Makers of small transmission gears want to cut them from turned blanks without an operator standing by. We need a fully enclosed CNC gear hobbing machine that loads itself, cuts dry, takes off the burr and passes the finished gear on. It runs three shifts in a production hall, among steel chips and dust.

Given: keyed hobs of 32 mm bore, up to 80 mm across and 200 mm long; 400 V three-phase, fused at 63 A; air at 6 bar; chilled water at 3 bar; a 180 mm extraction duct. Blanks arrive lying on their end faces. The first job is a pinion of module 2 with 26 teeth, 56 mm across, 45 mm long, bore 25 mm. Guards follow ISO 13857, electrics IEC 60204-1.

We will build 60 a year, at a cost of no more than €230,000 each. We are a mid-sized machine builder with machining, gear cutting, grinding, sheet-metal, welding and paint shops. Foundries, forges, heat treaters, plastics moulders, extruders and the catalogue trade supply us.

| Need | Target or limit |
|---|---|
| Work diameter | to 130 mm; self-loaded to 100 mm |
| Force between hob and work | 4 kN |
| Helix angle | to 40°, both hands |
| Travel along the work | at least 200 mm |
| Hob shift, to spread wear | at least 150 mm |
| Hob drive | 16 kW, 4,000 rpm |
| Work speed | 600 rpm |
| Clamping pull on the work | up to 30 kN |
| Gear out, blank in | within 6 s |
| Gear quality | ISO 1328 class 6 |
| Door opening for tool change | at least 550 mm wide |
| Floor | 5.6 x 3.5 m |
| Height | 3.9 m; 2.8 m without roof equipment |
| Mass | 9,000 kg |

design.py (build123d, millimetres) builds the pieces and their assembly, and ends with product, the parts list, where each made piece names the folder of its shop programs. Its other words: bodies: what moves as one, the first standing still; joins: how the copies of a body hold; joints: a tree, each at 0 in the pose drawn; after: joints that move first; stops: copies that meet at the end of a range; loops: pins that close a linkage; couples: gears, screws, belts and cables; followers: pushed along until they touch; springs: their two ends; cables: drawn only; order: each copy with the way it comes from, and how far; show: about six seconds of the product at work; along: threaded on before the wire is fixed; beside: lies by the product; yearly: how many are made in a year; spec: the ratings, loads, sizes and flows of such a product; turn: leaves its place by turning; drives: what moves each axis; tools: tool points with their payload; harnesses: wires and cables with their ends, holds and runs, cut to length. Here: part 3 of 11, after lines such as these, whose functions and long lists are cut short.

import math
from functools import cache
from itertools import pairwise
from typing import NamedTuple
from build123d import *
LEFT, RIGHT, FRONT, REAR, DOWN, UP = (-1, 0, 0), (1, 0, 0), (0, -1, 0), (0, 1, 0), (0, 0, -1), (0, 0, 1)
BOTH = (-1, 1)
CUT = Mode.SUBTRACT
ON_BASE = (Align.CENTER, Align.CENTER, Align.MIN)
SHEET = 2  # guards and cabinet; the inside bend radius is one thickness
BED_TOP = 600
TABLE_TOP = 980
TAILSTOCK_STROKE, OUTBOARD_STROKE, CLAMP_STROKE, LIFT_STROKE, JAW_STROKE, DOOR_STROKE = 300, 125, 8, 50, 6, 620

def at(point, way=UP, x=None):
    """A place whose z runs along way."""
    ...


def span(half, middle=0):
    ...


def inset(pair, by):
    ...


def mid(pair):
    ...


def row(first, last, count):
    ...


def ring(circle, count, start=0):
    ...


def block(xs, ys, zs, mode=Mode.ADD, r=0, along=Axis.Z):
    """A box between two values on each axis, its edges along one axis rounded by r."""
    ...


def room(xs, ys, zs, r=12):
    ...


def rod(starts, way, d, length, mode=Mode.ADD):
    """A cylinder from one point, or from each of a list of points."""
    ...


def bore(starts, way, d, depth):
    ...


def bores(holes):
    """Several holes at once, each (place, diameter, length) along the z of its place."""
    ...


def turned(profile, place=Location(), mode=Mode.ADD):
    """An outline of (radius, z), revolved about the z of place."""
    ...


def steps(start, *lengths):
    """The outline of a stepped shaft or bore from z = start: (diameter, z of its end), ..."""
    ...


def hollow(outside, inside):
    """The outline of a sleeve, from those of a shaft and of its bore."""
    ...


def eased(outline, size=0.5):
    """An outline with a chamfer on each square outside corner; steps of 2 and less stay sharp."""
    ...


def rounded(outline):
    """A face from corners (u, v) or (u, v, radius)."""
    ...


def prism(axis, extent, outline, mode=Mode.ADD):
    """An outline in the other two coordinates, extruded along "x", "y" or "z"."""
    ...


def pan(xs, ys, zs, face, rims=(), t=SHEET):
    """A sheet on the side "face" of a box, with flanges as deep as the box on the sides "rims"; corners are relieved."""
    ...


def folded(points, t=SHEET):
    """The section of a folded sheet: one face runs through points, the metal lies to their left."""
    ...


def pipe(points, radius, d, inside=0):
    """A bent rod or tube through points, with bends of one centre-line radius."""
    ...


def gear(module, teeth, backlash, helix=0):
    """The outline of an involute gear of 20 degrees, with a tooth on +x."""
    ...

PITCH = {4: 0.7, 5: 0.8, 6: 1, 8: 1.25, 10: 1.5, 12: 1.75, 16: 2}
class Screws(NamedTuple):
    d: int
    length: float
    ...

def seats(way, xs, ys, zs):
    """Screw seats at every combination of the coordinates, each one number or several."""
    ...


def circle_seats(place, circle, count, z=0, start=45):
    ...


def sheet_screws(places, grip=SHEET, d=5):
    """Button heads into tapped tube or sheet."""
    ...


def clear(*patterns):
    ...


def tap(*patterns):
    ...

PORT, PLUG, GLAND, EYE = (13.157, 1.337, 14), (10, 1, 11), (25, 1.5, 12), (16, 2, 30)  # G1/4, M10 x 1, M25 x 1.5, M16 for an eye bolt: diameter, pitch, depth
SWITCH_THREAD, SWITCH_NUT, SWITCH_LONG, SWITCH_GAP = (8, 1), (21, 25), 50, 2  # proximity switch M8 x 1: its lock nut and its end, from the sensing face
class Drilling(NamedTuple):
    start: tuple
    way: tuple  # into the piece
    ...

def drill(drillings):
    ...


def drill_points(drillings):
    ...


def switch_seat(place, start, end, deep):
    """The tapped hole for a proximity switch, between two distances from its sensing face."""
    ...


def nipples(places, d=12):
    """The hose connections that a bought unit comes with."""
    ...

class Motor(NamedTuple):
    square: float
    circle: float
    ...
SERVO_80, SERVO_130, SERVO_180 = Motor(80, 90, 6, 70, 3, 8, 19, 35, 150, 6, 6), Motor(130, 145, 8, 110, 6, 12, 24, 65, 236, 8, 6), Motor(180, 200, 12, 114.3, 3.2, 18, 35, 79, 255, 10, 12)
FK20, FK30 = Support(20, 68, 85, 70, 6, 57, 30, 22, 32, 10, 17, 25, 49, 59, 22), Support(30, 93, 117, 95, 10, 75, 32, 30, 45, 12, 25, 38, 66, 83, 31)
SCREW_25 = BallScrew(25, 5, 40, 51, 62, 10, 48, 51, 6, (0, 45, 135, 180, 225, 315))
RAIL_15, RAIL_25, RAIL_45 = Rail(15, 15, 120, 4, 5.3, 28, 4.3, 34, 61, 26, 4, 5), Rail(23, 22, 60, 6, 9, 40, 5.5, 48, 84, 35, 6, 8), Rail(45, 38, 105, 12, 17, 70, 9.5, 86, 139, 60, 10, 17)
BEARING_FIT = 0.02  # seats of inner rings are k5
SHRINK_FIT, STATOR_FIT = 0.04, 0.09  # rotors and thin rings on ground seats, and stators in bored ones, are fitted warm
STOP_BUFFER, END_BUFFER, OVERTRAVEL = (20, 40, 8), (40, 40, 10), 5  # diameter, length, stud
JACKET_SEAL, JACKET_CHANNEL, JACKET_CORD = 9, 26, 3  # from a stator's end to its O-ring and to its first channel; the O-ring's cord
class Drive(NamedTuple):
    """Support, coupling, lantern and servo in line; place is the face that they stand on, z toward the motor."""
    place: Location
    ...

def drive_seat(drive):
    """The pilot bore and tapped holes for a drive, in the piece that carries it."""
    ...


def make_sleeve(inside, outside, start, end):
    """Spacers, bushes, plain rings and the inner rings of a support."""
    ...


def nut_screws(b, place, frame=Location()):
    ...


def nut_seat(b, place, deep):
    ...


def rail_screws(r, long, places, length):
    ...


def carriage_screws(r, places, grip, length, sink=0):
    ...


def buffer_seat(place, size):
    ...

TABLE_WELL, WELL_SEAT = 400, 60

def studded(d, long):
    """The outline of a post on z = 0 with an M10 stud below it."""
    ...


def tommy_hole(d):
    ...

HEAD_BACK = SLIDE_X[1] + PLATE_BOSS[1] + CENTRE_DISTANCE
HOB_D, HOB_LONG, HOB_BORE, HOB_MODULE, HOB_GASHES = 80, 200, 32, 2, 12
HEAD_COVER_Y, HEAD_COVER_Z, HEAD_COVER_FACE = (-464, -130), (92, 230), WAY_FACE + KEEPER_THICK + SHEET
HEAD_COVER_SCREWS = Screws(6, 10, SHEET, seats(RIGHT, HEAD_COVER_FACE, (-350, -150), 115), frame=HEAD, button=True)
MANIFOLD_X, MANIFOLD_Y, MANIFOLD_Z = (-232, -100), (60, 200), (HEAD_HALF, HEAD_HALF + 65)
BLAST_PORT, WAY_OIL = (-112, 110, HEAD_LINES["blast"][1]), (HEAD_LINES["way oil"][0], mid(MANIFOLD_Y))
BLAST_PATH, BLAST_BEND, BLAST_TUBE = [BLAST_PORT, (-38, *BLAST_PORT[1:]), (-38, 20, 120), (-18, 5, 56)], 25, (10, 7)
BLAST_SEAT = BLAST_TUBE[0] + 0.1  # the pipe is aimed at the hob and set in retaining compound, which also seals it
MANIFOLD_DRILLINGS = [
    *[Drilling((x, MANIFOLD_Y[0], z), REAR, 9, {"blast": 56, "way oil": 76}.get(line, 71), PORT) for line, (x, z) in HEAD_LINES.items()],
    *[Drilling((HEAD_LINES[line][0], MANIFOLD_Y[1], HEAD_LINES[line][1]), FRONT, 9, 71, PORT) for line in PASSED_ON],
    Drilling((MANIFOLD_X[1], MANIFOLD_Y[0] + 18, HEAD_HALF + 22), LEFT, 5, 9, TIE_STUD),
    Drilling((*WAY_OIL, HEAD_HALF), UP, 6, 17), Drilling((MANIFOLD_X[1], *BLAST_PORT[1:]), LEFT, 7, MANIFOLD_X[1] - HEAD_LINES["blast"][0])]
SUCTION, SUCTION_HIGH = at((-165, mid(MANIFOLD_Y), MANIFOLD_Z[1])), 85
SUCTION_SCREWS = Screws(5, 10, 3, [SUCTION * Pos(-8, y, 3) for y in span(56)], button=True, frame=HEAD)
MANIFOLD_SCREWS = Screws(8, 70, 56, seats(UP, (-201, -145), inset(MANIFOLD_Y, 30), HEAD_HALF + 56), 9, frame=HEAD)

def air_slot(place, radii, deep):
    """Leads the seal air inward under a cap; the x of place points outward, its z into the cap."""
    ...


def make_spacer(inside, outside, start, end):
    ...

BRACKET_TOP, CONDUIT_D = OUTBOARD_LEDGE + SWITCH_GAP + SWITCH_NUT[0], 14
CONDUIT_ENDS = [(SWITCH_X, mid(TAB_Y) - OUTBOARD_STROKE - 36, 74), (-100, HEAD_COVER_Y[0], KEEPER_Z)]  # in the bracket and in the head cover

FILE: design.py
def make_head_cover():
    (near, far), (low, top) = HEAD_COVER_Y, HEAD_COVER_Z
    back, t = HEAD_BACK - 1, SHEET
    with BuildPart() as cover:
        pan((back, HEAD_COVER_FACE), HEAD_COVER_Y, (low, top), UP, (FRONT, RIGHT))
        block((back, -150), (near, near + t), (low, low + 70), CUT)
        bore(CONDUIT_ENDS[1], REAR, CONDUIT_D, t)
        clear(HEAD_COVER_SCREWS)
    return cover.part


def make_manifold():
    """The hoses of the head's loop end here."""
    with BuildPart() as manifold:
        block(MANIFOLD_X, MANIFOLD_Y, MANIFOLD_Z, r=6)
        bore(BLAST_PORT, RIGHT, BLAST_SEAT, MANIFOLD_X[1] - BLAST_PORT[0])
        drill(MANIFOLD_DRILLINGS)
        clear(MANIFOLD_SCREWS)
        tap(SUCTION_SCREWS)
    return manifold.part


def make_suction_nozzle():
    """Takes the dust from over the hob; its mouth looks along x."""
    with BuildPart() as nozzle:
        block((-30, 14), span(66), (0, SUCTION_SCREWS.grip), r=5)
        prism("y", span(45), [(-45, 0), (75, 0), (75, 32), (45, 55), (-45, 55)])
        rod((0, 0, 55), UP, HOSE_D - 4, SUCTION_HIGH - 55)
        prism("y", span(43), [(-43, 3), (75, 3), (75, 29.5), (44, 53), (-43, 53)], CUT)
        bore((0, 0, 50), UP, HOSE_D - 8, SUCTION_HIGH)
        clear(SUCTION_SCREWS.placed(SUCTION.inverse()))
    return nozzle.part


def make_blast_pipe():
    """Blows the chips off the hob."""
    with BuildPart() as blast:
        pipe(BLAST_PATH, BLAST_BEND, *BLAST_TUBE)
    return blast.part


@cache
def make_data_plate(wide, high):
    with BuildPart() as plate:
        block(span(wide / 2), span(high / 2), (0, 1), r=3)
        rod([(x, y, 1) for x in span(wide / 2 - 5) for y in span(high / 2 - 5)], UP, 4, 1)
    return plate.part


# ---------------------------------------------------------------- table: C axis and work clamp

HOUSING_FOOT, HOUSING_TOP, CONE_TOP, OCTAGON_TOP = 450, 735, 878, 945
HOUSING_FLANGE, CONE_BASE, CONE_NECK, OCTAGON = 690, 440, 230, 200
TABLE_D, TABLE_BOTTOM, TABLE_PILOT, TABLE_SPIGOT = 145, 949, 60, 112
TOP_BEARING, LOW_BEARING = (100, 150, 24, 23), (90, 140, 24, 21)  # 7020, 7018
TOP_BEARINGS_AT, LOW_BEARINGS_AT = (822, 846), (670, 694)  # two preloaded pairs
C_STATOR, C_ROTOR, C_MOTOR_AT = (221, 310), (85, 220), (460, 620)
TABLE_SPINDLE = (410, 955)
DRAWBAR = 16
WORK_D, WORK_BORE, WORK_Z = 56, 25, (1125, 1170)
HOUSING_SCREWS = Screws(16, 60, 30, circle_seats(Location(), 620, 12, BED_TOP + 30, 210)[:11], 45)
CONE_SCREWS = Screws(12, 40, 14, circle_seats(Location(), 380, 8, HOUSING_TOP + 14, 0), 30)
OCTAGON_SCREWS = Screws(8, 70, 55, circle_seats(Location(), 178, 8, CONE_TOP + 55, 22.5), 15)
TABLE_SCREWS = Screws(8, 30, 15, circle_seats(Location(), 86, 6, TABLE_SPINDLE[1] + 15, 0), 12)
FIXTURE_SCREWS = Screws(8, 20, 8, circle_seats(Location(), 120, 6, TABLE_TOP + 8, 30), 60)
CYLINDER_SCREWS = Screws(8, 30, 12, circle_seats(Rot(180, 0, 0), 62, 4, 12 - TABLE_SPINDLE[0]), 200)
CLAMP_CYLINDER, UNION = (130, 290), (45, 80, (222, 286))  # diameter, lower end; the rotary union: stem, outside, from and to
CONE_SPIGOT, SEAL_AIR, SEAL_AIR_Z, TABLE_PORTS = 164, 92, 690, 184  # radius of the seal air's riser, height of its cross hole, radius of the ports
STATOR_RING = (132, 340, HOUSING_FOOT - 12)  # bore, outside, underside
STATOR_RING_SCREWS = Screws(6, 25, 12, circle_seats(Rot(180, 0, 0), 326, 4, -STATOR_RING[2]))
TABLE_ENCODER, ENCODER_HEAD = (128, 416, 436), Pos(-64.3, 0, STATOR_RING[2])
ENCODER_SCREWS = Screws(6, 30, 22, [ENCODER_HEAD * s for s in seats(DOWN, -14, span(16), -22)])
STAY_AT, STAY_D = at((100, 0, STATOR_RING[2]), DOWN), 25
STAY_LONG = STATOR_RING[2] - UNION[2][1]
STAY_SCREWS = Screws(8, 30, 10, [STAY_AT * Pos(0, 0, STAY_LONG + 10)])
UNION_PORTS = [at((0, UNION[1] / 2, z), REAR) for z in inset(UNION[2], 18)]
CLAMP_CAM, TAIL_ROD = (24, 202), 10  # diameter and height of the cam on the piston's tail rod
CLAMP_SWITCHES = [at((way[0] * (CLAMP_CAM[0] / 2 + SWITCH_GAP), 0, CLAMP_CAM[1] + stroke), way) for way, stroke in ((RIGHT, 0), (LEFT, CLAMP_STROKE))]
CLAMP_SWITCH_SEATS = [switch_seat(place, SWITCH_NUT[0], SWITCH_NUT[0] - 8, 8) for place in CLAMP_SWITCHES]
housing_slope = lambda z: HOUSING_FLANGE / 2 + (CONE_BASE / 2 + 8 - HOUSING_FLANGE / 2) * (z - BED_TOP - 25) / (HOUSING_TOP - BED_TOP - 25)
AIR_PLUG = (0, 14 - round(housing_slope(SEAL_AIR_Z)), SEAL_AIR_Z)
TABLE_DRILLINGS = [
    *[hole for y, z in zip(span(22), inset(C_MOTOR_AT, JACKET_CHANNEL)) for hole in (
        Drilling((TABLE_PORTS, y, HOUSING_FOOT), UP, 8, min(z, BED_TOP - 12) - HOUSING_FOOT + 6, PORT), Drilling((TABLE_WELL / 2 - 2, y, min(z, BED_TOP - 12)), LEFT, 8, 48, PLUG))],
    Drilling((0, -TABLE_PORTS, HOUSING_FOOT), UP, 6, SEAL_AIR_Z - HOUSING_FOOT + 5, PORT), Drilling(AIR_PLUG, REAR, 8, -AIR_PLUG[1] - SEAL_AIR + 5, PLUG),
    Drilling((0, -SEAL_AIR, HOUSING_TOP), DOWN, 6, HOUSING_TOP - SEAL_AIR_Z)]
CONE_PLUG = (0, 5 - CONE_NECK / 2, 850)  # the seal air is measured here
CONE_SPOT = [Drilling((0, CONE_PLUG[1] - 15, CONE_PLUG[2]), REAR, 34, 15)]
CONE_DRILLINGS = [Drilling((0, -SEAL_AIR, CONE_TOP), DOWN, 6, CONE_TOP - HOUSING_TOP), Drilling(CONE_PLUG, REAR, 5, -CONE_PLUG[1] - SEAL_AIR, PLUG)]
STATOR_RING_DRILLINGS = [Drilling((0, 122, STATOR_RING[2]), UP, 23.5, 12, GLAND)]


HOUSING_SEAT = [(TABLE_WELL / 2 - 3, HOUSING_FOOT), (TABLE_WELL / 2 - 0.02, HOUSING_FOOT + 8), (TABLE_WELL / 2 - 0.02, BED_TOP), (HOUSING_FLANGE / 2, BED_TOP)]
HOUSING_BORE = [(C_STATOR[1] / 2 + 1, HOUSING_FOOT), *steps(HOUSING_FOOT + 3, (C_STATOR[1] - STATOR_FIT, C_MOTOR_AT[1]), (C_STATOR[1] - 20, LOW_BEARINGS_AT[0] - 10), (LOW_BEARING[1], HOUSING_TOP - 10), (CONE_SPIGOT, HOUSING_TOP))[1:-1]]
HOUSING_OUTLINE = [*HOUSING_SEAT, *((housing_slope(z), z) for z in (BED_TOP + 25, HOUSING_TOP)), *HOUSING_BORE[::-1]]
HOUSING_SPOTS = [Drilling((0, AIR_PLUG[1] - 40, SEAL_AIR_Z), REAR, 20, 40), *[Drilling((hole.start[0] + 5, *hole.start[1:]), LEFT, 14, 5) for hole in TABLE_DRILLINGS if hole.way == LEFT]]  # spot faces


def housing_cores():
    """From below, between the screws."""
    with BuildPart(mode=Mode.PRIVATE) as cores:
        with Locations(*[(x, y, BED_TOP - 10) for x, y in ring(492, 12, 15)]):
            Cone(40, 26, 72, align=ON_BASE)
    return cores.part


def make_table_housing():
    with BuildPart() as housing:
        turned(HOUSING_OUTLINE)
        add(housing_cores(), mode=CUT)
        drill(HOUSING_SPOTS)
        drill(TABLE_DRILLINGS)
        clear(HOUSING_SCREWS)
        tap(CONE_SCREWS, STATOR_RING_SCREWS)
    return housing.part


def make_stator_ring():
    """Holds the stator up, and carries the encoder's head and the stay of the rotary union."""
    inside, outside, low = STATOR_RING
    with BuildPart() as holder:
        turned(eased(hollow(steps(low, (outside, HOUSING_FOOT), (C_STATOR[1] - 0.2, C_MOTOR_AT[0])), steps(low, (inside, HOUSING_FOOT), (C_STATOR[1] - 30, C_MOTOR_AT[0])))))
        bore(STAY_AT.position, UP, 10, HOUSING_FOOT - low)
        drill(STATOR_RING_DRILLINGS)
        clear(STATOR_RING_SCREWS)
        tap(ENCODER_SCREWS)
    return holder.part


def make_encoder_head():
    with BuildPart() as head:
        block((-28, 0), span(25), (-22, 0), r=3)
        rod((-28, 0, -11), LEFT, 12, 14)  # M12 socket
        clear(ENCODER_SCREWS.placed(ENCODER_HEAD.inverse()))
    return head.part


def make_torque_stay():
    with BuildPart() as stay:
        turned(studded(STAY_D, STAY_LONG))
        drill([tommy_hole(STAY_D)])
        tap(STAY_SCREWS.placed(STAY_AT.inverse()))
    return stay.part


def make_rotary_union():
    stem, outside, (low, top) = UNION
    with BuildPart() as union:
        turned(eased(steps(low, (outside, top)), 2))
        block((0, STAY_AT.position.X + 15), span(15), (top - STAY_SCREWS.grip, top), r=6)
        nipples(UNION_PORTS)
        for seat in CLAMP_SWITCH_SEATS:  # lugs for the stroke switches
            block((seat.start[0], seat.start[0] + seat.way[0] * seat.depth), span(10), (CLAMP_CAM[1] - 10, low))
        drill(CLAMP_SWITCH_SEATS)
        for port in UNION_PORTS:
            turned(steps(-outside / 2, (5, 0)), port, CUT)
            add(make_sleeve(stem - 1, stem + 6, *span(4, port.position.Z)), mode=CUT)
        bore((0, 0, low), UP, stem + 0.06, top - low)
        clear(STAY_SCREWS)
    return union.part


CONE_OUTLINE = eased([*steps(HOUSING_TOP - 8, (CONE_SPIGOT - 0.02, HOUSING_TOP), (CONE_BASE, HOUSING_TOP + 10))[1:-1], (CONE_BASE / 2 - 8, HOUSING_TOP + 12), (CONE_NECK / 2 + 3, 820), (CONE_NECK / 2, CONE_TOP),
                      *steps(HOUSING_TOP - 8, (138, TOP_BEARINGS_AT[0]), (TOP_BEARING[1], CONE_TOP))[-2:0:-1]], 1)


def make_table_cone():
    with BuildPart() as cone:
        turned(CONE_OUTLINE)
        drill(CONE_SPOT)
        drill(CONE_DRILLINGS)
        clear(CONE_SCREWS)
        tap(OCTAGON_SCREWS)
    return cone.part


def bearing_cap_blank():
    """The table runs in its top as in a labyrinth."""
    clamps_at, corner, top = TOP_BEARINGS_AT[1] + TOP_BEARING[2], OCTAGON / 2 + 8, TABLE_BOTTOM + 12
    outside = [*steps(clamps_at, (TOP_BEARING[1] - 0.1, CONE_TOP), (2 * corner, OCTAGON_TOP - 6))[:-1], (OCTAGON / 2 - 3, OCTAGON_TOP), *steps(OCTAGON_TOP, (160, top))[1:]]
    return eased(hollow(outside, steps(clamps_at, (138, CONE_TOP + 4), (113, TABLE_BOTTOM - 1), (TABLE_D + 1, top))))


def make_bearing_cap():
    with BuildPart() as cap:
        turned(bearing_cap_blank())
        with BuildSketch(Plane.XY.offset(HOUSING_TOP)):
            RegularPolygon(OCTAGON / 2, 8, major_radius=False, rotation=22.5)
        extrude(amount=TABLE_TOP - HOUSING_TOP, mode=Mode.INTERSECT)
        air_slot(at((0, 0, CONE_TOP), UP, FRONT), (65, SEAL_AIR), 3)
        clear(OCTAGON_SCREWS)
        tap(DEBURR_SCREWS)
    return cap.part


def make_table_spindle():
    (low, top), collar = TABLE_SPINDLE, TOP_BEARINGS_AT[1] + TOP_BEARING[2]
    outside = steps(low, (C_ROTOR[0] + SHRINK_FIT, C_MOTOR_AT[1]), (LOW_BEARING[0] - 3, LOW_BEARINGS_AT[0] - 25), (LOW_BEARING[0], LOW_BEARINGS_AT[0] - 2), (LOW_BEARING[0] - 3, LOW_BEARINGS_AT[0] + 2),
                    (LOW_BEARING[0] + BEARING_FIT, LOW_BEARINGS_AT[1] + LOW_BEARING[2] + 1), (TOP_BEARING[0] - 0.1, TOP_BEARINGS_AT[0]), (TOP_BEARING[0] + BEARING_FIT, collar), (TABLE_SPIGOT, top))
    with BuildPart() as spindle:
        turned(eased(hollow(outside, steps(low, (36, top))), 1))
        tap(TABLE_SCREWS, CYLINDER_SCREWS)
    return spindle.part


def make_table_spacer():
    return make_spacer(TOP_BEARING[0] + 0.05, 112, LOW_BEARINGS_AT[1] + LOW_BEARING[2], TOP_BEARINGS_AT[0])


def make_table():
    with BuildPart() as table:
        turned(eased(hollow(steps(TABLE_BOTTOM, (TABLE_D, TABLE_TOP)), steps(TABLE_BOTTOM, (TABLE_SPIGOT + 0.02, TABLE_SPINDLE[1]), (TABLE_PILOT, TABLE_TOP))), 1))
        clear(TABLE_SCREWS)
        tap(FIXTURE_SCREWS)
    return table.part


FIXTURE_TIP, FIXTURE_ROOM, FIXTURE_SLIT = WORK_Z[1] - 11, (20, 1110), (1, WORK_Z[0] + 4)  # its slits: wide, from
FIXTURE_LEAD_IN, DRAWBAR_HEAD, DRAWBAR_SLOT = (0.8, 3.5), 3, 3


def make_fixture():
    """Its slit tip is spread inside the work by the drawbar's cone."""
    low, guide = TABLE_TOP - 8, DRAWBAR / 2 + 0.05
    outside = [*steps(low, (TABLE_PILOT - 0.01, TABLE_TOP), (140, TABLE_TOP + 14))[:-1], (52, TABLE_TOP + 16), (31, 1060), (31, 1076), *steps(1090, (44, WORK_Z[0]), (WORK_BORE - 0.04, FIXTURE_TIP - FIXTURE_LEAD_IN[1]))[1:-1],
               (WORK_BORE / 2 - FIXTURE_LEAD_IN[0], FIXTURE_TIP), (0, FIXTURE_TIP)]
    inside = [*steps(low, FIXTURE_ROOM)[:-1], (guide, FIXTURE_ROOM[1]), (guide, FIXTURE_TIP - 14), (guide + 2.5, FIXTURE_TIP), (0, FIXTURE_TIP)]
    with BuildPart() as fixture:
        turned(eased(hollow(outside, inside)))
        with Locations((0, 0, FIXTURE_SLIT[1])):
            with PolarLocations(0, 2, angular_range=180):
                Box(WORK_BORE + 2, FIXTURE_SLIT[0], 50, align=ON_BASE, mode=CUT)
        clear(FIXTURE_SCREWS)
    return fixture.part


def drawbar_blank():
    return eased([*steps(TABLE_SPINDLE[0] - 10, (DRAWBAR, FIXTURE_TIP - 14))[:-1], *steps(FIXTURE_TIP, (DRAWBAR + 5, FIXTURE_TIP + DRAWBAR_HEAD))[1:]], 1)


def make_drawbar():
    """By its slot it is screwed into the piston until the work is clamped with 0.5 of the stroke left."""
    with BuildPart() as drawbar:
        turned(drawbar_blank())
        block(span(DRAWBAR), span(DRAWBAR_SLOT / 2), (FIXTURE_TIP, FIXTURE_TIP + DRAWBAR_HEAD), CUT)
    return drawbar.part


def make_clamp_cylinder():
    d, low = CLAMP_CYLINDER
    with BuildPart() as cylinder:
        turned(steps(UNION[2][0] - 2, (UNION[0], low), (d, TABLE_SPINDLE[0] - 25), (C_ROTOR[0], TABLE_SPINDLE[0])))
        bore((0, 0, TABLE_SPINDLE[0]), DOWN, 30.1, 90)
        bore((0, 0, TABLE_SPINDLE[0]), DOWN, TAIL_ROD + 0.1, TABLE_SPINDLE[0])
        clear(CYLINDER_SCREWS)
    return cylinder.part


def make_clamp_piston():
    with BuildPart() as piston:
        turned(steps(CLAMP_CAM[1] - 3, (CLAMP_CAM[0], CLAMP_CAM[1] + 3), (TAIL_ROD, TABLE_SPINDLE[0] - 86), (30, TABLE_SPINDLE[0] + 20)))
        bore((0, 0, TABLE_SPINDLE[0] + 20), DOWN, DRAWBAR, 36)
    return piston.part


@cache
def make_work():
    """A pinion of 26 teeth."""
    with BuildPart() as work:
        prism("z", (0, WORK_Z[1] - WORK_Z[0]), gear(HOB_MODULE, 26, 0.1))
        bore((0, 0, 0), UP, WORK_BORE, WORK_Z[1])
    return work.part


# ---------------------------------------------------------------- deburring unit

DEBURR_X, DEBURR_Z, POST_AT, POST_D, POST_SPIGOT, POST_TOP = (OCTAGON / 2, OCTAGON / 2 + 36), (890, 935), (118, -310), 28, 20, 1110
DEBURR_SCREWS = Screws(10, 35, 25, seats(RIGHT, DEBURR_X[0] + 25, span(18), mid(DEBURR_Z) - 2), 11)
ARM_Z, DISC_AT, DISC_D, DISC_Z = (995, 1040), (44, -26), 56, span(3, WORK_Z[0] - 3.1)  # the disc skims the underside of the teeth, down to their roots
DISC_SCREWS = Screws(6, 20, 6, seats(UP, *DISC_AT, DISC_Z[1]))
LEVER_Y, RISER_X, RISER_Y, HOLDER_Z = POST_AT[1] - 26, (64, 88), (-106, -70), (1088, 1105)
HOLDER_SCREWS = Screws(6, 20, 10, seats(UP, mid(RISER_X), inset(RISER_Y, 10), HOLDER_Z[0] + 10), 7)
LEVER_HOLE = [Drilling((POST_AT[0], LEVER_Y, mid(ARM_Z)), REAR, 8.5, 16, (10, 1.5, 16))]


def make_deburring_bracket():
    with BuildPart() as bracket:
        block(DEBURR_X, (POST_AT[1] - 25, 32), DEBURR_Z, r=4)
        bore((*POST_AT, DEBURR_Z[0]), UP, POST_SPIGOT, DEBURR_Z[1])
        clear(DEBURR_SCREWS)
    return bracket.part


def make_deburring_post():
    with BuildPart() as post:
        turned(eased(steps(DEBURR_Z[0], (POST_SPIGOT + 0.03, DEBURR_Z[1]), (POST_D, POST_TOP)), 1.5))
    return post.part


def make_deburring_arm():
    (x, y), (left, right), (near, far) = POST_AT, RISER_X, RISER_Y
    with BuildPart() as arm:
        prism("z", ARM_Z, rounded([(x - 25, LEVER_Y, 4), (x + 25, LEVER_Y, 4), (x + 25, y + 26, 4), (x - 3, y + 26, 12), (right, near - 8, 30), (right, far, 3), (left, far, 3), (left, near - 8, 30), (x - 25, y, 30)]))
        block(RISER_X, RISER_Y, (ARM_Z[1], HOLDER_Z[0]), r=3)
        bore((x, y, ARM_Z[0]), UP, POST_D + 0.05, 60)
        drill(LEVER_HOLE)
        tap(HOLDER_SCREWS)
    return arm.part


def make_disc_holder():
    (x, y), (left, right), (near, far) = DISC_AT, RISER_X, RISER_Y
    with BuildPart() as holder:
        prism("z", HOLDER_Z, rounded([(left, near, 3), (right, near, 3), (right, y - 18, 10), (x + 10, y + 9, 5), (x - 9, y + 9, 5), (x - 9, y - 8, 5), (left, far, 10)]))
        rod((x, y, HOLDER_Z[1]), UP, 14, DISC_Z[0] - HOLDER_Z[1])
        drill(JAW_SWITCH_SEAT)
        clear(HOLDER_SCREWS)
        tap(DISC_SCREWS)
    return holder.part


def make_deburring_disc():
    with BuildPart() as disc:
        turned([(3.3, DISC_Z[0]), (DISC_D / 2 - 5, DISC_Z[0]), (DISC_D / 2, DISC_Z[1]), (3.3, DISC_Z[1])])
    return disc.part


def make_clamp_lever():
    """Its M10 stud bears on the post; z runs out along the stud."""
    with BuildPart() as lever:
        turned(steps(0, (10, 20), (20, 42)))
        rod((0, 0, 33), FRONT, 9, 140)
        with Locations((0, -150, 33)):
            Sphere(16)
    return lever.part


# ---------------------------------------------------------------- tailstock column, Z1 axis and ring loader

LOADER_X, FOOT_TOP, FOOT_HALF, NECK, NECK_TOP = 250, 1040, 150, 162, 1335
LOADER_BEARING, LOADER_BEARINGS_AT = (150, 176, 13), (1230, 1322)
FOOT_OUTLINE = [(385, BED_TOP), (660, BED_TOP), (660, 700), (540, FOOT_TOP), (160, FOOT_TOP), (160, 965), (385, 700)]
COLUMN_FOOT_SCREWS = Screws(16, 60, 35, seats(UP, (415, 520, 630), span(FOOT_HALF + 28), BED_TOP + 35))
TAIL_X, TAIL_HALF, TAIL_Z, TAIL_CHEEK = (115, 345), 140, (1345, 2040), (75, 1530)
TAIL_COLUMN_SCREWS = Screws(12, 60, 40, circle_seats(Pos(LOADER_X, 0, 0), 110, 6, NECK_TOP + 40, 30))
TAIL_RAIL_Y, TAIL_RAIL_LONG, TAIL_RAIL_MIDDLE = 58, 650, 1685
TAIL_RAILS = [at((TAIL_X[0], s * TAIL_RAIL_Y, TAIL_RAIL_MIDDLE), LEFT, UP) for s in BOTH]
TAIL_CARRIAGES = [at((TAIL_X[0], s * TAIL_RAIL_Y, z), LEFT, UP) for s in BOTH for z in (1420, 1640)]
TAIL_RAIL_SCREWS = rail_screws(RAIL_25, TAIL_RAIL_LONG, TAIL_RAILS, 25)
ARM_PLATE_X, ARM_PLATE_Z = (55, TAIL_X[0] - RAIL_25.top), (1370, 1700)
TAIL_ARM_SCREWS = carriage_screws(RAIL_25, TAIL_CARRIAGES, 18, 25, 145)
Z1_SCREW_X, Z1_THREAD = 114, 400
Z1_DRIVE = Drive(at((Z1_SCREW_X, 0, TAIL_Z[1] + FK20.seat), UP, REAR), FK20, SERVO_80)
Z1_NUT = at((Z1_SCREW_X, 0, ARM_PLATE_Z[1]))
Z1_NUT_SCREWS = nut_screws(SCREW_25, Z1_NUT)
Z1_LUG_HIGH = 50
Z1_FLOOR = ARM_PLATE_Z[1] - Z1_LUG_HIGH - OVERTRAVEL - STOP_BUFFER[1]
Z1_BUFFERS = [at((Z1_SCREW_X + 27, 20, Z1_FLOOR)), at((70, 70, TAIL_Z[1]), DOWN)]
TAIL_CAP_SCREWS = Screws(10, 35, 19, seats(UP, (140, 320), span(TAIL_HALF - 22), TAIL_Z[1] + 19), 11)
TAIL_CAP_JACKS = [Drilling((x, y, TAIL_Z[1] + FK20.seat), DOWN, 6.8, FK20.seat, (8, PITCH[8], FK20.seat)) for x in (175, 285) for y in span(TAIL_HALF - 22)]

QUILL_HOUSING, QUILL_HALF, QUILL_BEARING, QUILL_BEARINGS_AT = (1350, 1560), 52, (40, 68, 15, 17), (1355, 1430)  # 7008
QUILL_NOSE, CENTRE_SHANK = (48, 1339), (24, 12, 16, 34)  # diameter and end of the spindle; the centre's pilot and thread, each with its length from there
QUILL_ROOM = [(QUILL_BEARING[1] - BEARING_FIT, QUILL_BEARINGS_AT[1] + QUILL_BEARING[2]), (62, 1468)]
CENTRE_CAP_SCREWS = Screws(5, 12, 4.5, circle_seats(Rot(180, 0, 0), 84, 4, 4.5 - QUILL_HOUSING[0]), 5.5)
CENTRE_FLANGE, CENTRE_CAP = (92, 1327), 100  # diameter and underside; diameter
CENTRE_SPANNER = [Drilling((0, CENTRE_FLANGE[0] / 2, mid((CENTRE_FLANGE[1], QUILL_NOSE[1]))), FRONT, 6, 8)]  # for a pin spanner
CENTRE_HOLD = [Drilling((0, CENTRE_CAP / 2, QUILL_NOSE[1] + 6), FRONT, 5, 32)]  # a pin through the cap holds the spindle against it
TAIL_COVER_Z, TAIL_COVER_FACE = (1545, 1790), -85
TAIL_COVER_SCREWS = sheet_screws(seats(LEFT, TAIL_COVER_FACE, 0, (1590, 1660)), d=6)
TAIL_PANEL_X, TAIL_PANEL_Z = (152, 232), (1693, TAIL_Z[1])
TAIL_PANEL_SCREWS = sheet_screws(seats(FRONT, mid(TAIL_PANEL_X), -TAIL_HALF - 8, inset(TAIL_PANEL_Z, 40)), 8)
TAIL_HOLES, ARM_HOLES = [Drilling((160, -TAIL_HALF, 1385), REAR, 14, 20)], [Drilling((5, -QUILL_HALF, z), REAR, 16, 5) for z in (1400, 1470)]
RING_MODULE, RING_TEETH, PINION_TEETH, RING_BACKLASH, RING_GEAR_Z, HUB_FLATS = 3, 80, 20, 0.1, (1312, NECK_TOP), 105
PINION_X = LOADER_X + RING_MODULE * (RING_TEETH + PINION_TEETH) / 2
SHELF_TOP = 1362
GEAR_MOTOR = Motor(90, 100, 6, 80, 10, 8, 22, 48, 277, 6, 8)
GEAR_MOTOR_AT = at((PINION_X, 0, SHELF_TOP), DOWN)
GEAR_MOTOR_SCREWS = Screws(6, 20, 8, circle_seats(Pos(PINION_X, 0, 0), GEAR_MOTOR.circle, 4, SHELF_TOP + 8))
PINION_Z, PINION_HUB, GEAR_SKIRT = (RING_GEAR_Z[0] + 2, RING_GEAR_Z[1] + 2), (44, 1351), 1310  # the column's skirt shields both gears down to this height
PINION_SCREW = Drilling((0, -PINION_HUB[0] / 2, mid((PINION_Z[1], PINION_HUB[1]))), REAR, 5, 10, (6, 1, 10))
ARMS = [Pos(LOADER_X, 0, 0) * Rot(0, 0, a) for a in (180, 0)]  # x points out to the work: at the table, at the conveyor
LIFT_X, LIFT_Z, LIFT_PLATE_Z, LIFT_ROD = (HUB_FLATS, HUB_FLATS + 42), (1232, 1308), (1170, 1180), 16
LIFT_SCREWS = Screws(6, 40, 30, [arm * s for arm in ARMS for s in seats(RIGHT, LIFT_X[0] + 30, span(16), (1258, 1298))], 12)
GRIPPER_X, GRIPPER_Z, FINGER_Y = (102, 172), (1130, LIFT_PLATE_Z[0]), WORK_D / 2 + JAW_STROKE - 1  # the jaws grip with 1.4 of their stroke left
LIFT_OUTLET, GRIPPER_PORT = at((mid(LIFT_X), -52, LIFT_Z[1] - 14), FRONT), at((mid(LIFT_X), -42, GRIPPER_Z[1] - 10), FRONT)
GRIPPER_SCREWS = Screws(6, 40, 32, [arm * s for arm in ARMS for s in seats(DOWN, (112, 140), span(16), GRIPPER_Z[1] - 32)], 8)
FINGERS = [arm * Pos(0, 0, mid(GRIPPER_Z)) * Rot(a, 0, 0) for arm in ARMS for a in (0, 180)]
JAW_SCREWS = Screws(5, 12, 6, [f * s for f in FINGERS for s in seats(REAR, GRIPPER_X[1] + 9, FINGER_Y + 6, span(8))], 6)
CHIP_SHEET_SCREWS = sheet_screws(seats(UP, 190, span(115), FOOT_TOP + SHEET), d=6)
LOADER_SWING, LIFTED_WORK = LOADER_X + 60, WORK_Z[0] + LIFT_STROKE  # radius that the largest blank stays within; its underside on the way round
FEED_X, FEED_HALF = (440, 1470), 55
FEED_SCREWS = Screws(8, 20, 6, seats(UP, (460, 520), span(FEED_HALF + 14), FOOT_TOP + 6))


LOADER_NECK = [*steps(FOOT_TOP, (NECK, LOADER_BEARINGS_AT[0]), (LOADER_BEARING[0] + SHRINK_FIT, NECK_TOP - 1))[1:-1], (LOADER_BEARING[0] / 2 - 1, NECK_TOP)]
LOADER_SEALS, LOADER_SEAL, LOADER_BORE = row(1251, 1307, 5), (164, 3), 170  # O-rings
LOADER_CHANNELS = [mid(zs) for zs in pairwise(LOADER_SEALS)]  # air for the lifts up and down, and for each gripper
AIR_RISERS, AIR_GALLERY_Z, AIR_BOSS = [(29, -50), (56, -13), (56, 13), (29, 50)], FOOT_TOP - 17, 560
FOOT_DRILLINGS = [hole for (x, y), z in zip(AIR_RISERS, LOADER_CHANNELS) for hole in (
    Drilling((AIR_BOSS, y, AIR_GALLERY_Z), LEFT, 6, AIR_BOSS - LOADER_X - x + 5, PORT), Drilling((LOADER_X + x, y, NECK_TOP), DOWN, 5, NECK_TOP - AIR_GALLERY_Z, PLUG),
    Drilling((LOADER_X + NECK / 2, y, z), LEFT, 4, NECK / 2 - x))]
SPACER_DRILLINGS = [Drilling((LOADER_BORE / 2, 0, z), LEFT, 4, 12) for z in LOADER_CHANNELS]
RING_DRILLINGS = [Drilling((s * HUB_FLATS, 0, z), (-s, 0, 0), 4, HUB_FLATS - LOADER_BORE / 2 + 1) for s, own in zip(BOTH, LOADER_CHANNELS[2:]) for z in (*LOADER_CHANNELS[:2], own)]
# At each station two switches in the neck see the gripper's back, down and up; at the table one more sees the open jaw.
LIFT_SWITCHES = [arm * at((GRIPPER_X[0] - SWITCH_GAP, 0, z), LEFT) for arm in ARMS for z in (GRIPPER_Z[0] + 10, GRIPPER_Z[1] + LIFT_STROKE - 10)]
LIFT_SWITCH_SPOTS = [Drilling(tuple((place * Pos(0, 0, SWITCH_NUT[1] - 8)).position), tuple(round(v) for v in place.z_axis.direction), 22, 8) for place in LIFT_SWITCHES]
LIFT_SWITCH_SEATS = [switch_seat(place, SWITCH_NUT[1], SWITCH_LONG - 4, 42) for place in LIFT_SWITCHES]
LEAD_HOLES = [Drilling((500, s * FOOT_HALF, 760), (0, -s, 0), 20, 26) for s in BOTH]  # through both sides of the foot
JAW_SWITCH = at((72, -FINGER_Y - 11, GRIPPER_Z[0]), DOWN)
JAW_SWITCH_SEAT = [switch_seat(JAW_SWITCH, SWITCH_NUT[1], GRIPPER_Z[0] - HOLDER_Z[0], HOLDER_Z[1] - HOLDER_Z[0])]


def cast_column_foot():
    with BuildPart() as foot:
        prism("y", span(FOOT_HALF), FOOT_OUTLINE)
        block((FOOT_OUTLINE[0][0], FOOT_OUTLINE[1][0]), span(FOOT_HALF + 55), (BED_TOP, BED_TOP + COLUMN_FOOT_SCREWS.grip), r=15)
        turned([(0, FOOT_TOP), *LOADER_NECK, (0, NECK_TOP)], Pos(LOADER_X, 0, 0))
        block((AIR_BOSS - 40, AIR_BOSS), span(70), (FOOT_TOP - 36, FOOT_TOP))
        with BuildPart(mode=CUT) as core:
            with BuildSketch(Plane.XZ):
                Polygon((415, BED_TOP - 20), (630, BED_TOP - 20), (630, 700), (520, FOOT_TOP - 30), (190, FOOT_TOP - 30), (190, 975), (415, 712), align=None)
            extrude(amount=FOOT_HALF - 25, both=True)
            fillet(core.edges(), 12)
        bore((LOADER_X, 0, FOOT_TOP - 31), UP, 70, NECK_TOP)
    return foot.part


def make_column_foot():
    with BuildPart() as foot:
        add(cast_column_foot())
        drill(FOOT_DRILLINGS)
        drill(LIFT_SWITCH_SPOTS + LEAD_HOLES)
        drill(LIFT_SWITCH_SEATS)
        clear(COLUMN_FOOT_SCREWS)
        tap(TAIL_COLUMN_SCREWS, CHIP_SHEET_SCREWS, FEED_SCREWS)
    return foot.part


def make_loader_spacer():
    """Also the loader's rotary joint: it is shrunk on the neck, and between each two O-rings a pair of grooves passes one air line on."""
    low, top, inside, outside = LOADER_BEARINGS_AT[0] + LOADER_BEARING[2], LOADER_BEARINGS_AT[1], LOADER_BEARING[0] - 0.06, LOADER_BORE - 0.16
    with BuildPart() as spacer:
        turned(eased(hollow(steps(low, (NECK, low + 3), (outside, top - 3), (NECK, top)), steps(low, (inside, top)))))
        for z in LOADER_CHANNELS:
            for d in (inside, outside):
                add(make_sleeve(d - 4, d + 4, *span(2.5, z)), mode=CUT)
        for z in LOADER_SEALS:  # squeezed by 0.4
            add(make_sleeve(LOADER_SEAL[0] + 0.8, outside + 2, *span(2, z)), mode=CUT)
        drill(SPACER_DRILLINGS)
    return spacer.part


def cast_tailstock_column():
    (face, back), (low, top), (cheek, knee) = TAIL_X, TAIL_Z, TAIL_CHEEK
    gears = [(LOADER_X, RING_MODULE * RING_TEETH + 18), (PINION_X, GEAR_MOTOR.spigot + 8)]
    with BuildPart() as column:
        block(TAIL_X, span(TAIL_HALF), TAIL_Z)
        for s in BOTH:
            prism("y", span(12, s * (TAIL_HALF - 12)), [(face, low), (face, top), (cheek, top), (cheek, knee)])
        block((face - 4, face), (TAIL_RAIL_Y + RAIL_25.wide / 2, TAIL_RAIL_Y + 26), span(TAIL_RAIL_LONG / 2, TAIL_RAIL_MIDDLE))  # edge for the master rail
        block((back - 20, PINION_X + 55), span(60), (low, SHELF_TOP), r=10)
        for x, d in gears:
            rod((x, 0, GEAR_SKIRT), UP, d + 20, low - GEAR_SKIRT + 10)
        for x, d in gears:
            bore((x, 0, GEAR_SKIRT), UP, d, low - GEAR_SKIRT)
        rod((LOADER_X, 0, NECK_TOP), UP, NECK, low - NECK_TOP)
        room((face + 28, back - 22), span(TAIL_HALF - 40), (NECK_TOP + 40, top + 20), 8)
        block((face + 10, 178), span(56), (Z1_FLOOR - 25, top), r=12)  # the wall round the screw
        block((face - 20, 156), span(36), (Z1_FLOOR, top), CUT, 4)  # for the screw
        bore((LOADER_X, 0, NECK_TOP), UP, 70, 40)
        bore((LOADER_X, -TAIL_HALF, 1930), REAR, 30, 2 * TAIL_HALF)  # lifting bar
        block((back - 22, back), span(60), (1400, 1520), CUT, 25, Axis.X)  # way to its screws
    return column.part


def make_tailstock_column():
    with BuildPart() as column:
        add(cast_tailstock_column())
        buffer_seat(Z1_BUFFERS[0], STOP_BUFFER)
        bore((PINION_X, 0, TAIL_Z[0]), UP, GEAR_MOTOR.spigot, SHELF_TOP - TAIL_Z[0])
        drill(TAIL_HOLES)
        clear(TAIL_COLUMN_SCREWS)
        tap(TAIL_RAIL_SCREWS, TAIL_CAP_SCREWS, GEAR_MOTOR_SCREWS, TAIL_PANEL_SCREWS)
    return column.part


def make_tailstock_cap():
    with BuildPart() as cap:
        block((Z1_SCREW_X - 55, TAIL_X[1]), span(TAIL_HALF), (TAIL_Z[1], TAIL_Z[1] + FK20.seat), r=10)
        drive_seat(Z1_DRIVE)
        buffer_seat(Z1_BUFFERS[1], STOP_BUFFER)
        drill(TAIL_CAP_JACKS)
        clear(TAIL_CAP_SCREWS)
    return cap.part


def cast_tailstock_arm():
    top, side = QUILL_HOUSING[1], [(-QUILL_HALF, -28), (-28, -QUILL_HALF), (28, -QUILL_HALF), (ARM_PLATE_X[0], -30)]
    with BuildPart() as arm:
        block(ARM_PLATE_X, span(88), ARM_PLATE_Z)
        prism("z", QUILL_HOUSING, [*side, *((x, -y) for x, y in side[::-1])])
        prism("y", span(20), [(-QUILL_HALF, top), (ARM_PLATE_X[0], top), (ARM_PLATE_X[0], ARM_PLATE_Z[1]), (TAIL_COVER_FACE + SHEET, 1680), (TAIL_COVER_FACE + SHEET, 1570)])
        block((ARM_PLATE_X[1], 150), span(30), (ARM_PLATE_Z[1] - Z1_LUG_HIGH, ARM_PLATE_Z[1]))
        block((ARM_PLATE_X[1], 92), span(30), ARM_PLATE_Z)
        bore((-5, -20, 1625), REAR, 60, 40)  # takes a sling
    return arm.part


def make_tailstock_arm():
    with BuildPart() as arm:
        add(cast_tailstock_arm())
        turned(steps(QUILL_HOUSING[0], *QUILL_ROOM), mode=CUT)
        drill(ARM_HOLES)
        drill_points(ARM_HOLES)
        nut_seat(SCREW_25, Z1_NUT, Z1_LUG_HIGH)
        clear(TAIL_ARM_SCREWS)
        tap(TAIL_COVER_SCREWS, CENTRE_CAP_SCREWS)
    return arm.part


def make_centre_spindle():
    (nose, low), (pilot, guided, stud, long), seats_end = QUILL_NOSE, CENTRE_SHANK, QUILL_ROOM[0][1]
    with BuildPart() as spindle:
        turned(eased(steps(low, (nose, QUILL_BEARINGS_AT[0]), (QUILL_BEARING[0] + BEARING_FIT, seats_end - 1), (QUILL_BEARING[0] - 2.4, seats_end + 2), (QUILL_BEARING[0], seats_end + 17)), 1))
        turned(steps(low, (pilot, low + guided + 1), (stud, low + long + 6)), mode=CUT)
        drill(CENTRE_HOLD)
    return spindle.part


def make_centre_cap():
    low = QUILL_NOSE[1] + 1
    with BuildPart() as cap:
        turned(eased(hollow(steps(low, (CENTRE_CAP, QUILL_HOUSING[0]), (QUILL_BEARING[1] - 0.1, QUILL_BEARINGS_AT[0])), steps(low, (QUILL_NOSE[0] + 0.6, QUILL_HOUSING[0] + 2), (61, QUILL_BEARINGS_AT[0])))))
        drill(CENTRE_HOLD)
        clear(CENTRE_CAP_SCREWS)
    return cap.part


def make_centre_spacer():
    return make_spacer(QUILL_BEARING[0] + 0.2, 48, QUILL_BEARINGS_AT[0] + QUILL_BEARING[2], QUILL_BEARINGS_AT[1])


def make_centre_sleeve():
    """Between the outer rings; ground to length with the spacer, it sets the preload."""
    return make_spacer(58, QUILL_BEARING[1] - 0.2, QUILL_BEARINGS_AT[0] + QUILL_BEARING[2], QUILL_BEARINGS_AT[1])


def make_live_centre():
    """Its cup presses the work onto the fixture; it is changed with the fixture."""
    rim, face, (pilot, guided, stud, long) = WORK_Z[1], QUILL_NOSE[1], CENTRE_SHANK
    shank = steps(CENTRE_FLANGE[1], (CENTRE_FLANGE[0], face), (pilot - 0.01, face + guided), (stud - 3, face + guided + 4), (stud, face + long))
    with BuildPart() as centre:
        turned(eased([(0, rim + 14), (15, rim + 14), (15, rim), (20, rim), (20, 1225), (37, 1235), (37, 1275), (40, 1277), (40, 1325), *shank[1:]], 1))
        drill(CENTRE_SPANNER)
    return centre.part


def make_tailstock_cover():
    half = TAIL_HALF + 12
    with BuildPart() as cover:
        prism("z", TAIL_COVER_Z, folded([(130, half), (-30, half), (TAIL_COVER_FACE, 80), (TAIL_COVER_FACE, -80), (-30, -half), (130, -half)]))
        block((85, 130), span(half), (TAIL_COVER_Z[0], 1690), CUT)
        for s in BOTH:  # slots in the slanted faces
            slant = Vector(-30 - TAIL_COVER_FACE, s * (half - 80), 0)
            with Locations(at(Vector(TAIL_COVER_FACE, s * 80, 1640) + slant / 2, UP, slant)):
                Box(44, 10, TAIL_COVER_Z[1] - 15 - 1640, align=ON_BASE, mode=CUT)
        clear(TAIL_COVER_SCREWS)
    return cover.part


def make_tailstock_panel():
    with BuildPart() as panel:
        block(TAIL_PANEL_X, (-TAIL_HALF - 8, -TAIL_HALF), TAIL_PANEL_Z, r=3, along=Axis.Y)
        clear(TAIL_PANEL_SCREWS)
    return panel.part


def loader_ring_blank():
    low, seat = LOADER_BEARINGS_AT[0], LOADER_BEARING[1] - SHRINK_FIT
    shoulder = low + LOADER_BEARING[2]
    mouth = [*steps(low, (seat, shoulder))[:-1], (LOADER_BORE / 2 + 0.8, shoulder)]  # for the O-rings
    inside = mouth + steps(shoulder + 3, (LOADER_BORE, LOADER_BEARINGS_AT[1]), (seat, NECK_TOP))[1:]
    return hollow(steps(low, (2 * HUB_FLATS + 12, RING_GEAR_Z[0]), (RING_MODULE * (RING_TEETH + 2), NECK_TOP)), inside)


def cut_teeth(zs, outline):
    """Takes away what lies outside a gear's outline."""
    prism("z", zs, Face(Wire.make_circle(outline.bounding_box().size.X), [outline.outer_wire()]), CUT)


def make_loader_ring():
    with BuildPart() as hub:
        turned(loader_ring_blank())
        for s in BOTH:
            block((s * HUB_FLATS, 2 * s * HUB_FLATS), span(HUB_FLATS), (LOADER_BEARINGS_AT[0], RING_GEAR_Z[0]), CUT)
        cut_teeth(RING_GEAR_Z, gear(RING_MODULE, RING_TEETH, RING_BACKLASH))
        drill(RING_DRILLINGS)
        tap(LIFT_SCREWS.placed(Pos(-LOADER_X, 0, 0)))
    return hub.part


def loader_pinion_blank():
    return hollow(steps(PINION_Z[0], (RING_MODULE * (PINION_TEETH + 2), PINION_Z[1]), PINION_HUB), steps(PINION_Z[0], (GEAR_MOTOR.shaft, PINION_HUB[1])))


def make_loader_pinion():
    """A set screw on its key keeps it on the gearbox's shaft."""
    with BuildPart() as pinion:
        turned(loader_pinion_blank())
        cut_teeth(PINION_Z, Rot(0, 0, 180 / PINION_TEETH) * gear(RING_MODULE, PINION_TEETH, RING_BACKLASH))
        block(span(GEAR_MOTOR.key / 2), (-GEAR_MOTOR.shaft / 2 - 2.8, 0), (PINION_Z[0], PINION_HUB[1]), CUT)  # keyway DIN 6885
        drill([PINION_SCREW])
    return pinion.part


def on_arm(pattern, count):
    """The first screws of a pattern, in the frame of a loader arm."""
    return pattern._replace(seats=[ARMS[0].inverse() * s for s in pattern.seats[:count]])


@cache
def make_lift_cylinder():
    with BuildPart() as cylinder:
        block(LIFT_X, span(52), LIFT_Z, r=3)
        bore([(mid(LIFT_X), y, LIFT_Z[0]) for y in span(38)], UP, 12.1, LIFT_Z[1] - LIFT_Z[0])
        bore((mid(LIFT_X), 0, LIFT_Z[0]), UP, LIFT_ROD + 0.1, LIFT_STROKE + 20)
        bore([(LIFT_X[0], 0, z) for z in LOADER_CHANNELS], RIGHT, 4, 8)  # its ports
        nipples([LIFT_OUTLET], 6)  # the gripper's air goes on here
        clear(on_arm(LIFT_SCREWS, 4))
    return cylinder.part


@cache
def make_lift_plate():
    with BuildPart() as plate:
        block((LIFT_X[0] - 3, LIFT_X[1] + 5), span(50), LIFT_PLATE_Z, r=3)
        rod([(mid(LIFT_X), y, LIFT_PLATE_Z[1]) for y in span(38)], UP, 12, 78)
        rod((mid(LIFT_X), 0, LIFT_PLATE_Z[1]), UP, LIFT_ROD, LIFT_Z[0] - LIFT_PLATE_Z[1] + 18)
        tap(on_arm(GRIPPER_SCREWS, 4))
    return plate.part


@cache
def make_gripper():
    with BuildPart() as gripper:
        block(GRIPPER_X, span(42), GRIPPER_Z, r=3)
        block((GRIPPER_X[1] - 18, GRIPPER_X[1]), span(42), span(6.05, mid(GRIPPER_Z)), CUT)  # T-slot of the fingers
        block((GRIPPER_X[1] - 18, GRIPPER_X[1] - 8), span(42), span(12.05, mid(GRIPPER_Z)), CUT)
        nipples([GRIPPER_PORT], 6)
        clear(on_arm(GRIPPER_SCREWS, 4))
    return gripper.part


def on_finger():
    return JAW_SCREWS._replace(seats=[FINGERS[0].inverse() * s for s in JAW_SCREWS.seats[:2]])


@cache
def make_finger():
    ys = (JAW_STROKE + 2, FINGER_Y)
    with BuildPart() as finger:
        block((GRIPPER_X[1] - 17.95, GRIPPER_X[1] - 8.05), ys, span(12))
        block((GRIPPER_X[1] - 9, GRIPPER_X[1] + 1), ys, span(6))
        block((GRIPPER_X[1] + 0.5, GRIPPER_X[1] + 18), ys, span(15))
        tap(on_finger())
    return finger.part


@cache
def make_jaw():
    """Its vee centres the work; it is changed with the fixture."""
    root, tip, back = GRIPPER_X[1] + 1, LOADER_X + 16, FINGER_Y + 12
    vee = [(LOADER_X - 20, FINGER_Y, 6), (LOADER_X - 14, FINGER_Y - 3), (LOADER_X, FINGER_Y + 0.5, 8), (LOADER_X + 14, FINGER_Y - 3), (tip, FINGER_Y - 3)]
    with BuildPart() as jaw:
        prism("z", span(18), rounded([(root, FINGER_Y, 1), *vee, (tip, back - 5, 2), (LOADER_X, back, 10), (root, back, 1)]))
        clear(on_finger())
    return jaw.part


def make_chip_sheet():
    with BuildPart() as sheet:
        prism("y", span(285), folded([(146, FOOT_TOP - 8), (158, FOOT_TOP), (232, FOOT_TOP)]))
        bore((LOADER_X, 0, FOOT_TOP), UP, NECK + 4, SHEET)
        clear(CHIP_SHEET_SCREWS)
    return sheet.part


def make_feed_conveyor():
    """Brings the blanks and takes the gears away.."""
    with BuildPart() as conveyor:
        block(FEED_X, span(FEED_HALF), (FOOT_TOP + 20, WORK_Z[0]), r=30, along=Axis.Y)
        block((FEED_X[0] + 5, FEED_X[0] + 95), span(FEED_HALF + 26), (FOOT_TOP, FOOT_TOP + 6))
        block((FEED_X[0] + 30, FEED_X[0] + 70), span(FEED_HALF), (FOOT_TOP, FOOT_TOP + 25))
        clear(FEED_SCREWS)
    return conveyor.part


# ---------------------------------------------------------------- fittings on walls and doors: z points off the wall, y up

def on_wall(point, out):
    return at(point, out, tuple(Vector(UP).cross(Vector(out))))


class Fitting(NamedTuple):
    places: list
    holes: list  # (x, y) of its screws
    grip: float = 3

    def screws(self):
        return sheet_screws([p * Pos(x, y, self.grip) for p in self.places for x, y in self.holes], self.grip)

    def own(self):
        return self._replace(places=[Location()]).screws()

    def copies(self, piece):
        return [p * piece for p in self.places]


def pair(wide, y=0):
    return [(x, y) for x in span(wide / 2)]


def corners(wide, high):
    return [(x, y) for x in span(wide / 2) for y in span(high / 2)]


def foot(fitting, wide, high):
    """The flange that a bought unit is screwed on by."""
    block(span(wide / 2), span(high / 2), (0, fitting.grip), r=2)
    clear(fitting.own())


KNUCKLE, LEAF = 5, 3
HINGE_STRIP, CLINCH_NUT = (12, 5), (6.4, 8.7, 2)  # wide, thick
GUARD_SEAL, STOP_DEPTH, STOP_LAP = (10, 22), 21, 7  # wide, high


def hinges(points, out, toward_door, wide, high):
    return Fitting([at(p, out, toward_door) for p in points], corners(0.62 * wide, 0.6 * high), LEAF)


def leaf_screws(fitting, side):
    return fitting._replace(holes=[h for h in fitting.holes if h[0] * side > 0]).screws()


@cache
def make_hinge_leaf(wide, high, side):
    """Side -1 is the fixed leaf, with the pin; side 1 goes on the door."""
    with BuildPart() as leaf:
        block((side * (KNUCKLE + 1), side * wide / 2), span(high / 2), (0, LEAF))
        for ys in [span(high / 6 - 0.1)] if side > 0 else [(-high / 2, -high / 6), (high / 6, high / 2)]:
            block((0, side * (KNUCKLE + 2)), ys, (0, LEAF))
            rod((0, ys[0], KNUCKLE), REAR, 2 * KNUCKLE, ys[1] - ys[0])
        rod((0, -high / 2, KNUCKLE), REAR, 5.1 if side > 0 else 5, high, CUT if side > 0 else Mode.ADD)
        clear(leaf_screws(hinges([(0, 0, 0)], UP, RIGHT, wide, high), side))
    return leaf.part


def through_sheet(pattern):
    return pattern._replace(grip=pattern.grip + SHEET)


def strip_places(fitting):
    """Behind the wall and behind the door, from the lower hinge upward."""
    return [fitting.places[0] * Pos(side * fitting.holes[-1][0], 0, -SHEET) for side in BOTH]


def strip_screws(fitting):
    return leaf_screws(fitting, -1).placed(strip_places(fitting)[0].inverse())


def make_hinge_strip(fitting):
    """A tapped flat bar for the screws of two hinge leaves."""
    wide, thick = HINGE_STRIP
    pattern = strip_screws(fitting)
    ys = [seat.position.Y for seat in pattern.seats]
    with BuildPart() as strip:
        block(span(wide / 2), inset((min(ys), max(ys)), -15), (-thick, 0))
        tap(pattern)
    return strip.part


def clinch_places(pattern):
    return [seat * Pos(0, 0, -pattern.grip - SHEET) for seat in pattern.seats]


def clinch_holes(pattern):
    bores([(place, CLINCH_NUT[0], SHEET) for place in clinch_places(pattern)])


@cache
def make_clinch_nut():
    """The back of the sheet lies on z = 0."""
    hole, outside, high = CLINCH_NUT
    with BuildPart() as nut:
        turned(hollow(steps(-high, (outside, 0), (hole, 1.4)), steps(-high, (5, 1.4))))
    return nut.part


def make_guard_seal(xs, zs, face, inward):
    """A ring at its free height, between a door whose outer face lies at y = face and its stop."""
    wide, high = GUARD_SEAL
    ys = span(high / 2, face + inward * mid((SHEET, STOP_DEPTH)))
    with BuildPart() as seal:
        block(xs, ys, inset(zs, 6), r=wide + 12, along=Axis.Y)
        block(inset(xs, wide), ys, inset(zs, 6 + wide), CUT, 12, Axis.Y)
    return seal.part


def stop_window(xs, zs, face):
    """The way through a door's stop, inside its seal."""
    block(inset(xs, GUARD_SEAL[0] + 4), span(2 * STOP_DEPTH, face), inset(zs, GUARD_SEAL[0] + 10), CUT, 8, Axis.Y)


LOCK_D, PANEL_NUT, SHORT_GRIP = 22, 4, 8  # quarter-turn locks: z out of the door, x along the cam
BEHIND = Pos(0, 0, -SHEET - PANEL_NUT)


@cache
def make_lock_body(deep):
    with BuildPart() as body:
        turned([(7.05, -deep), (LOCK_D / 2, -deep), (LOCK_D / 2, 0), (14, 0), (13, 4), (7.05, 4)])
    return body.part
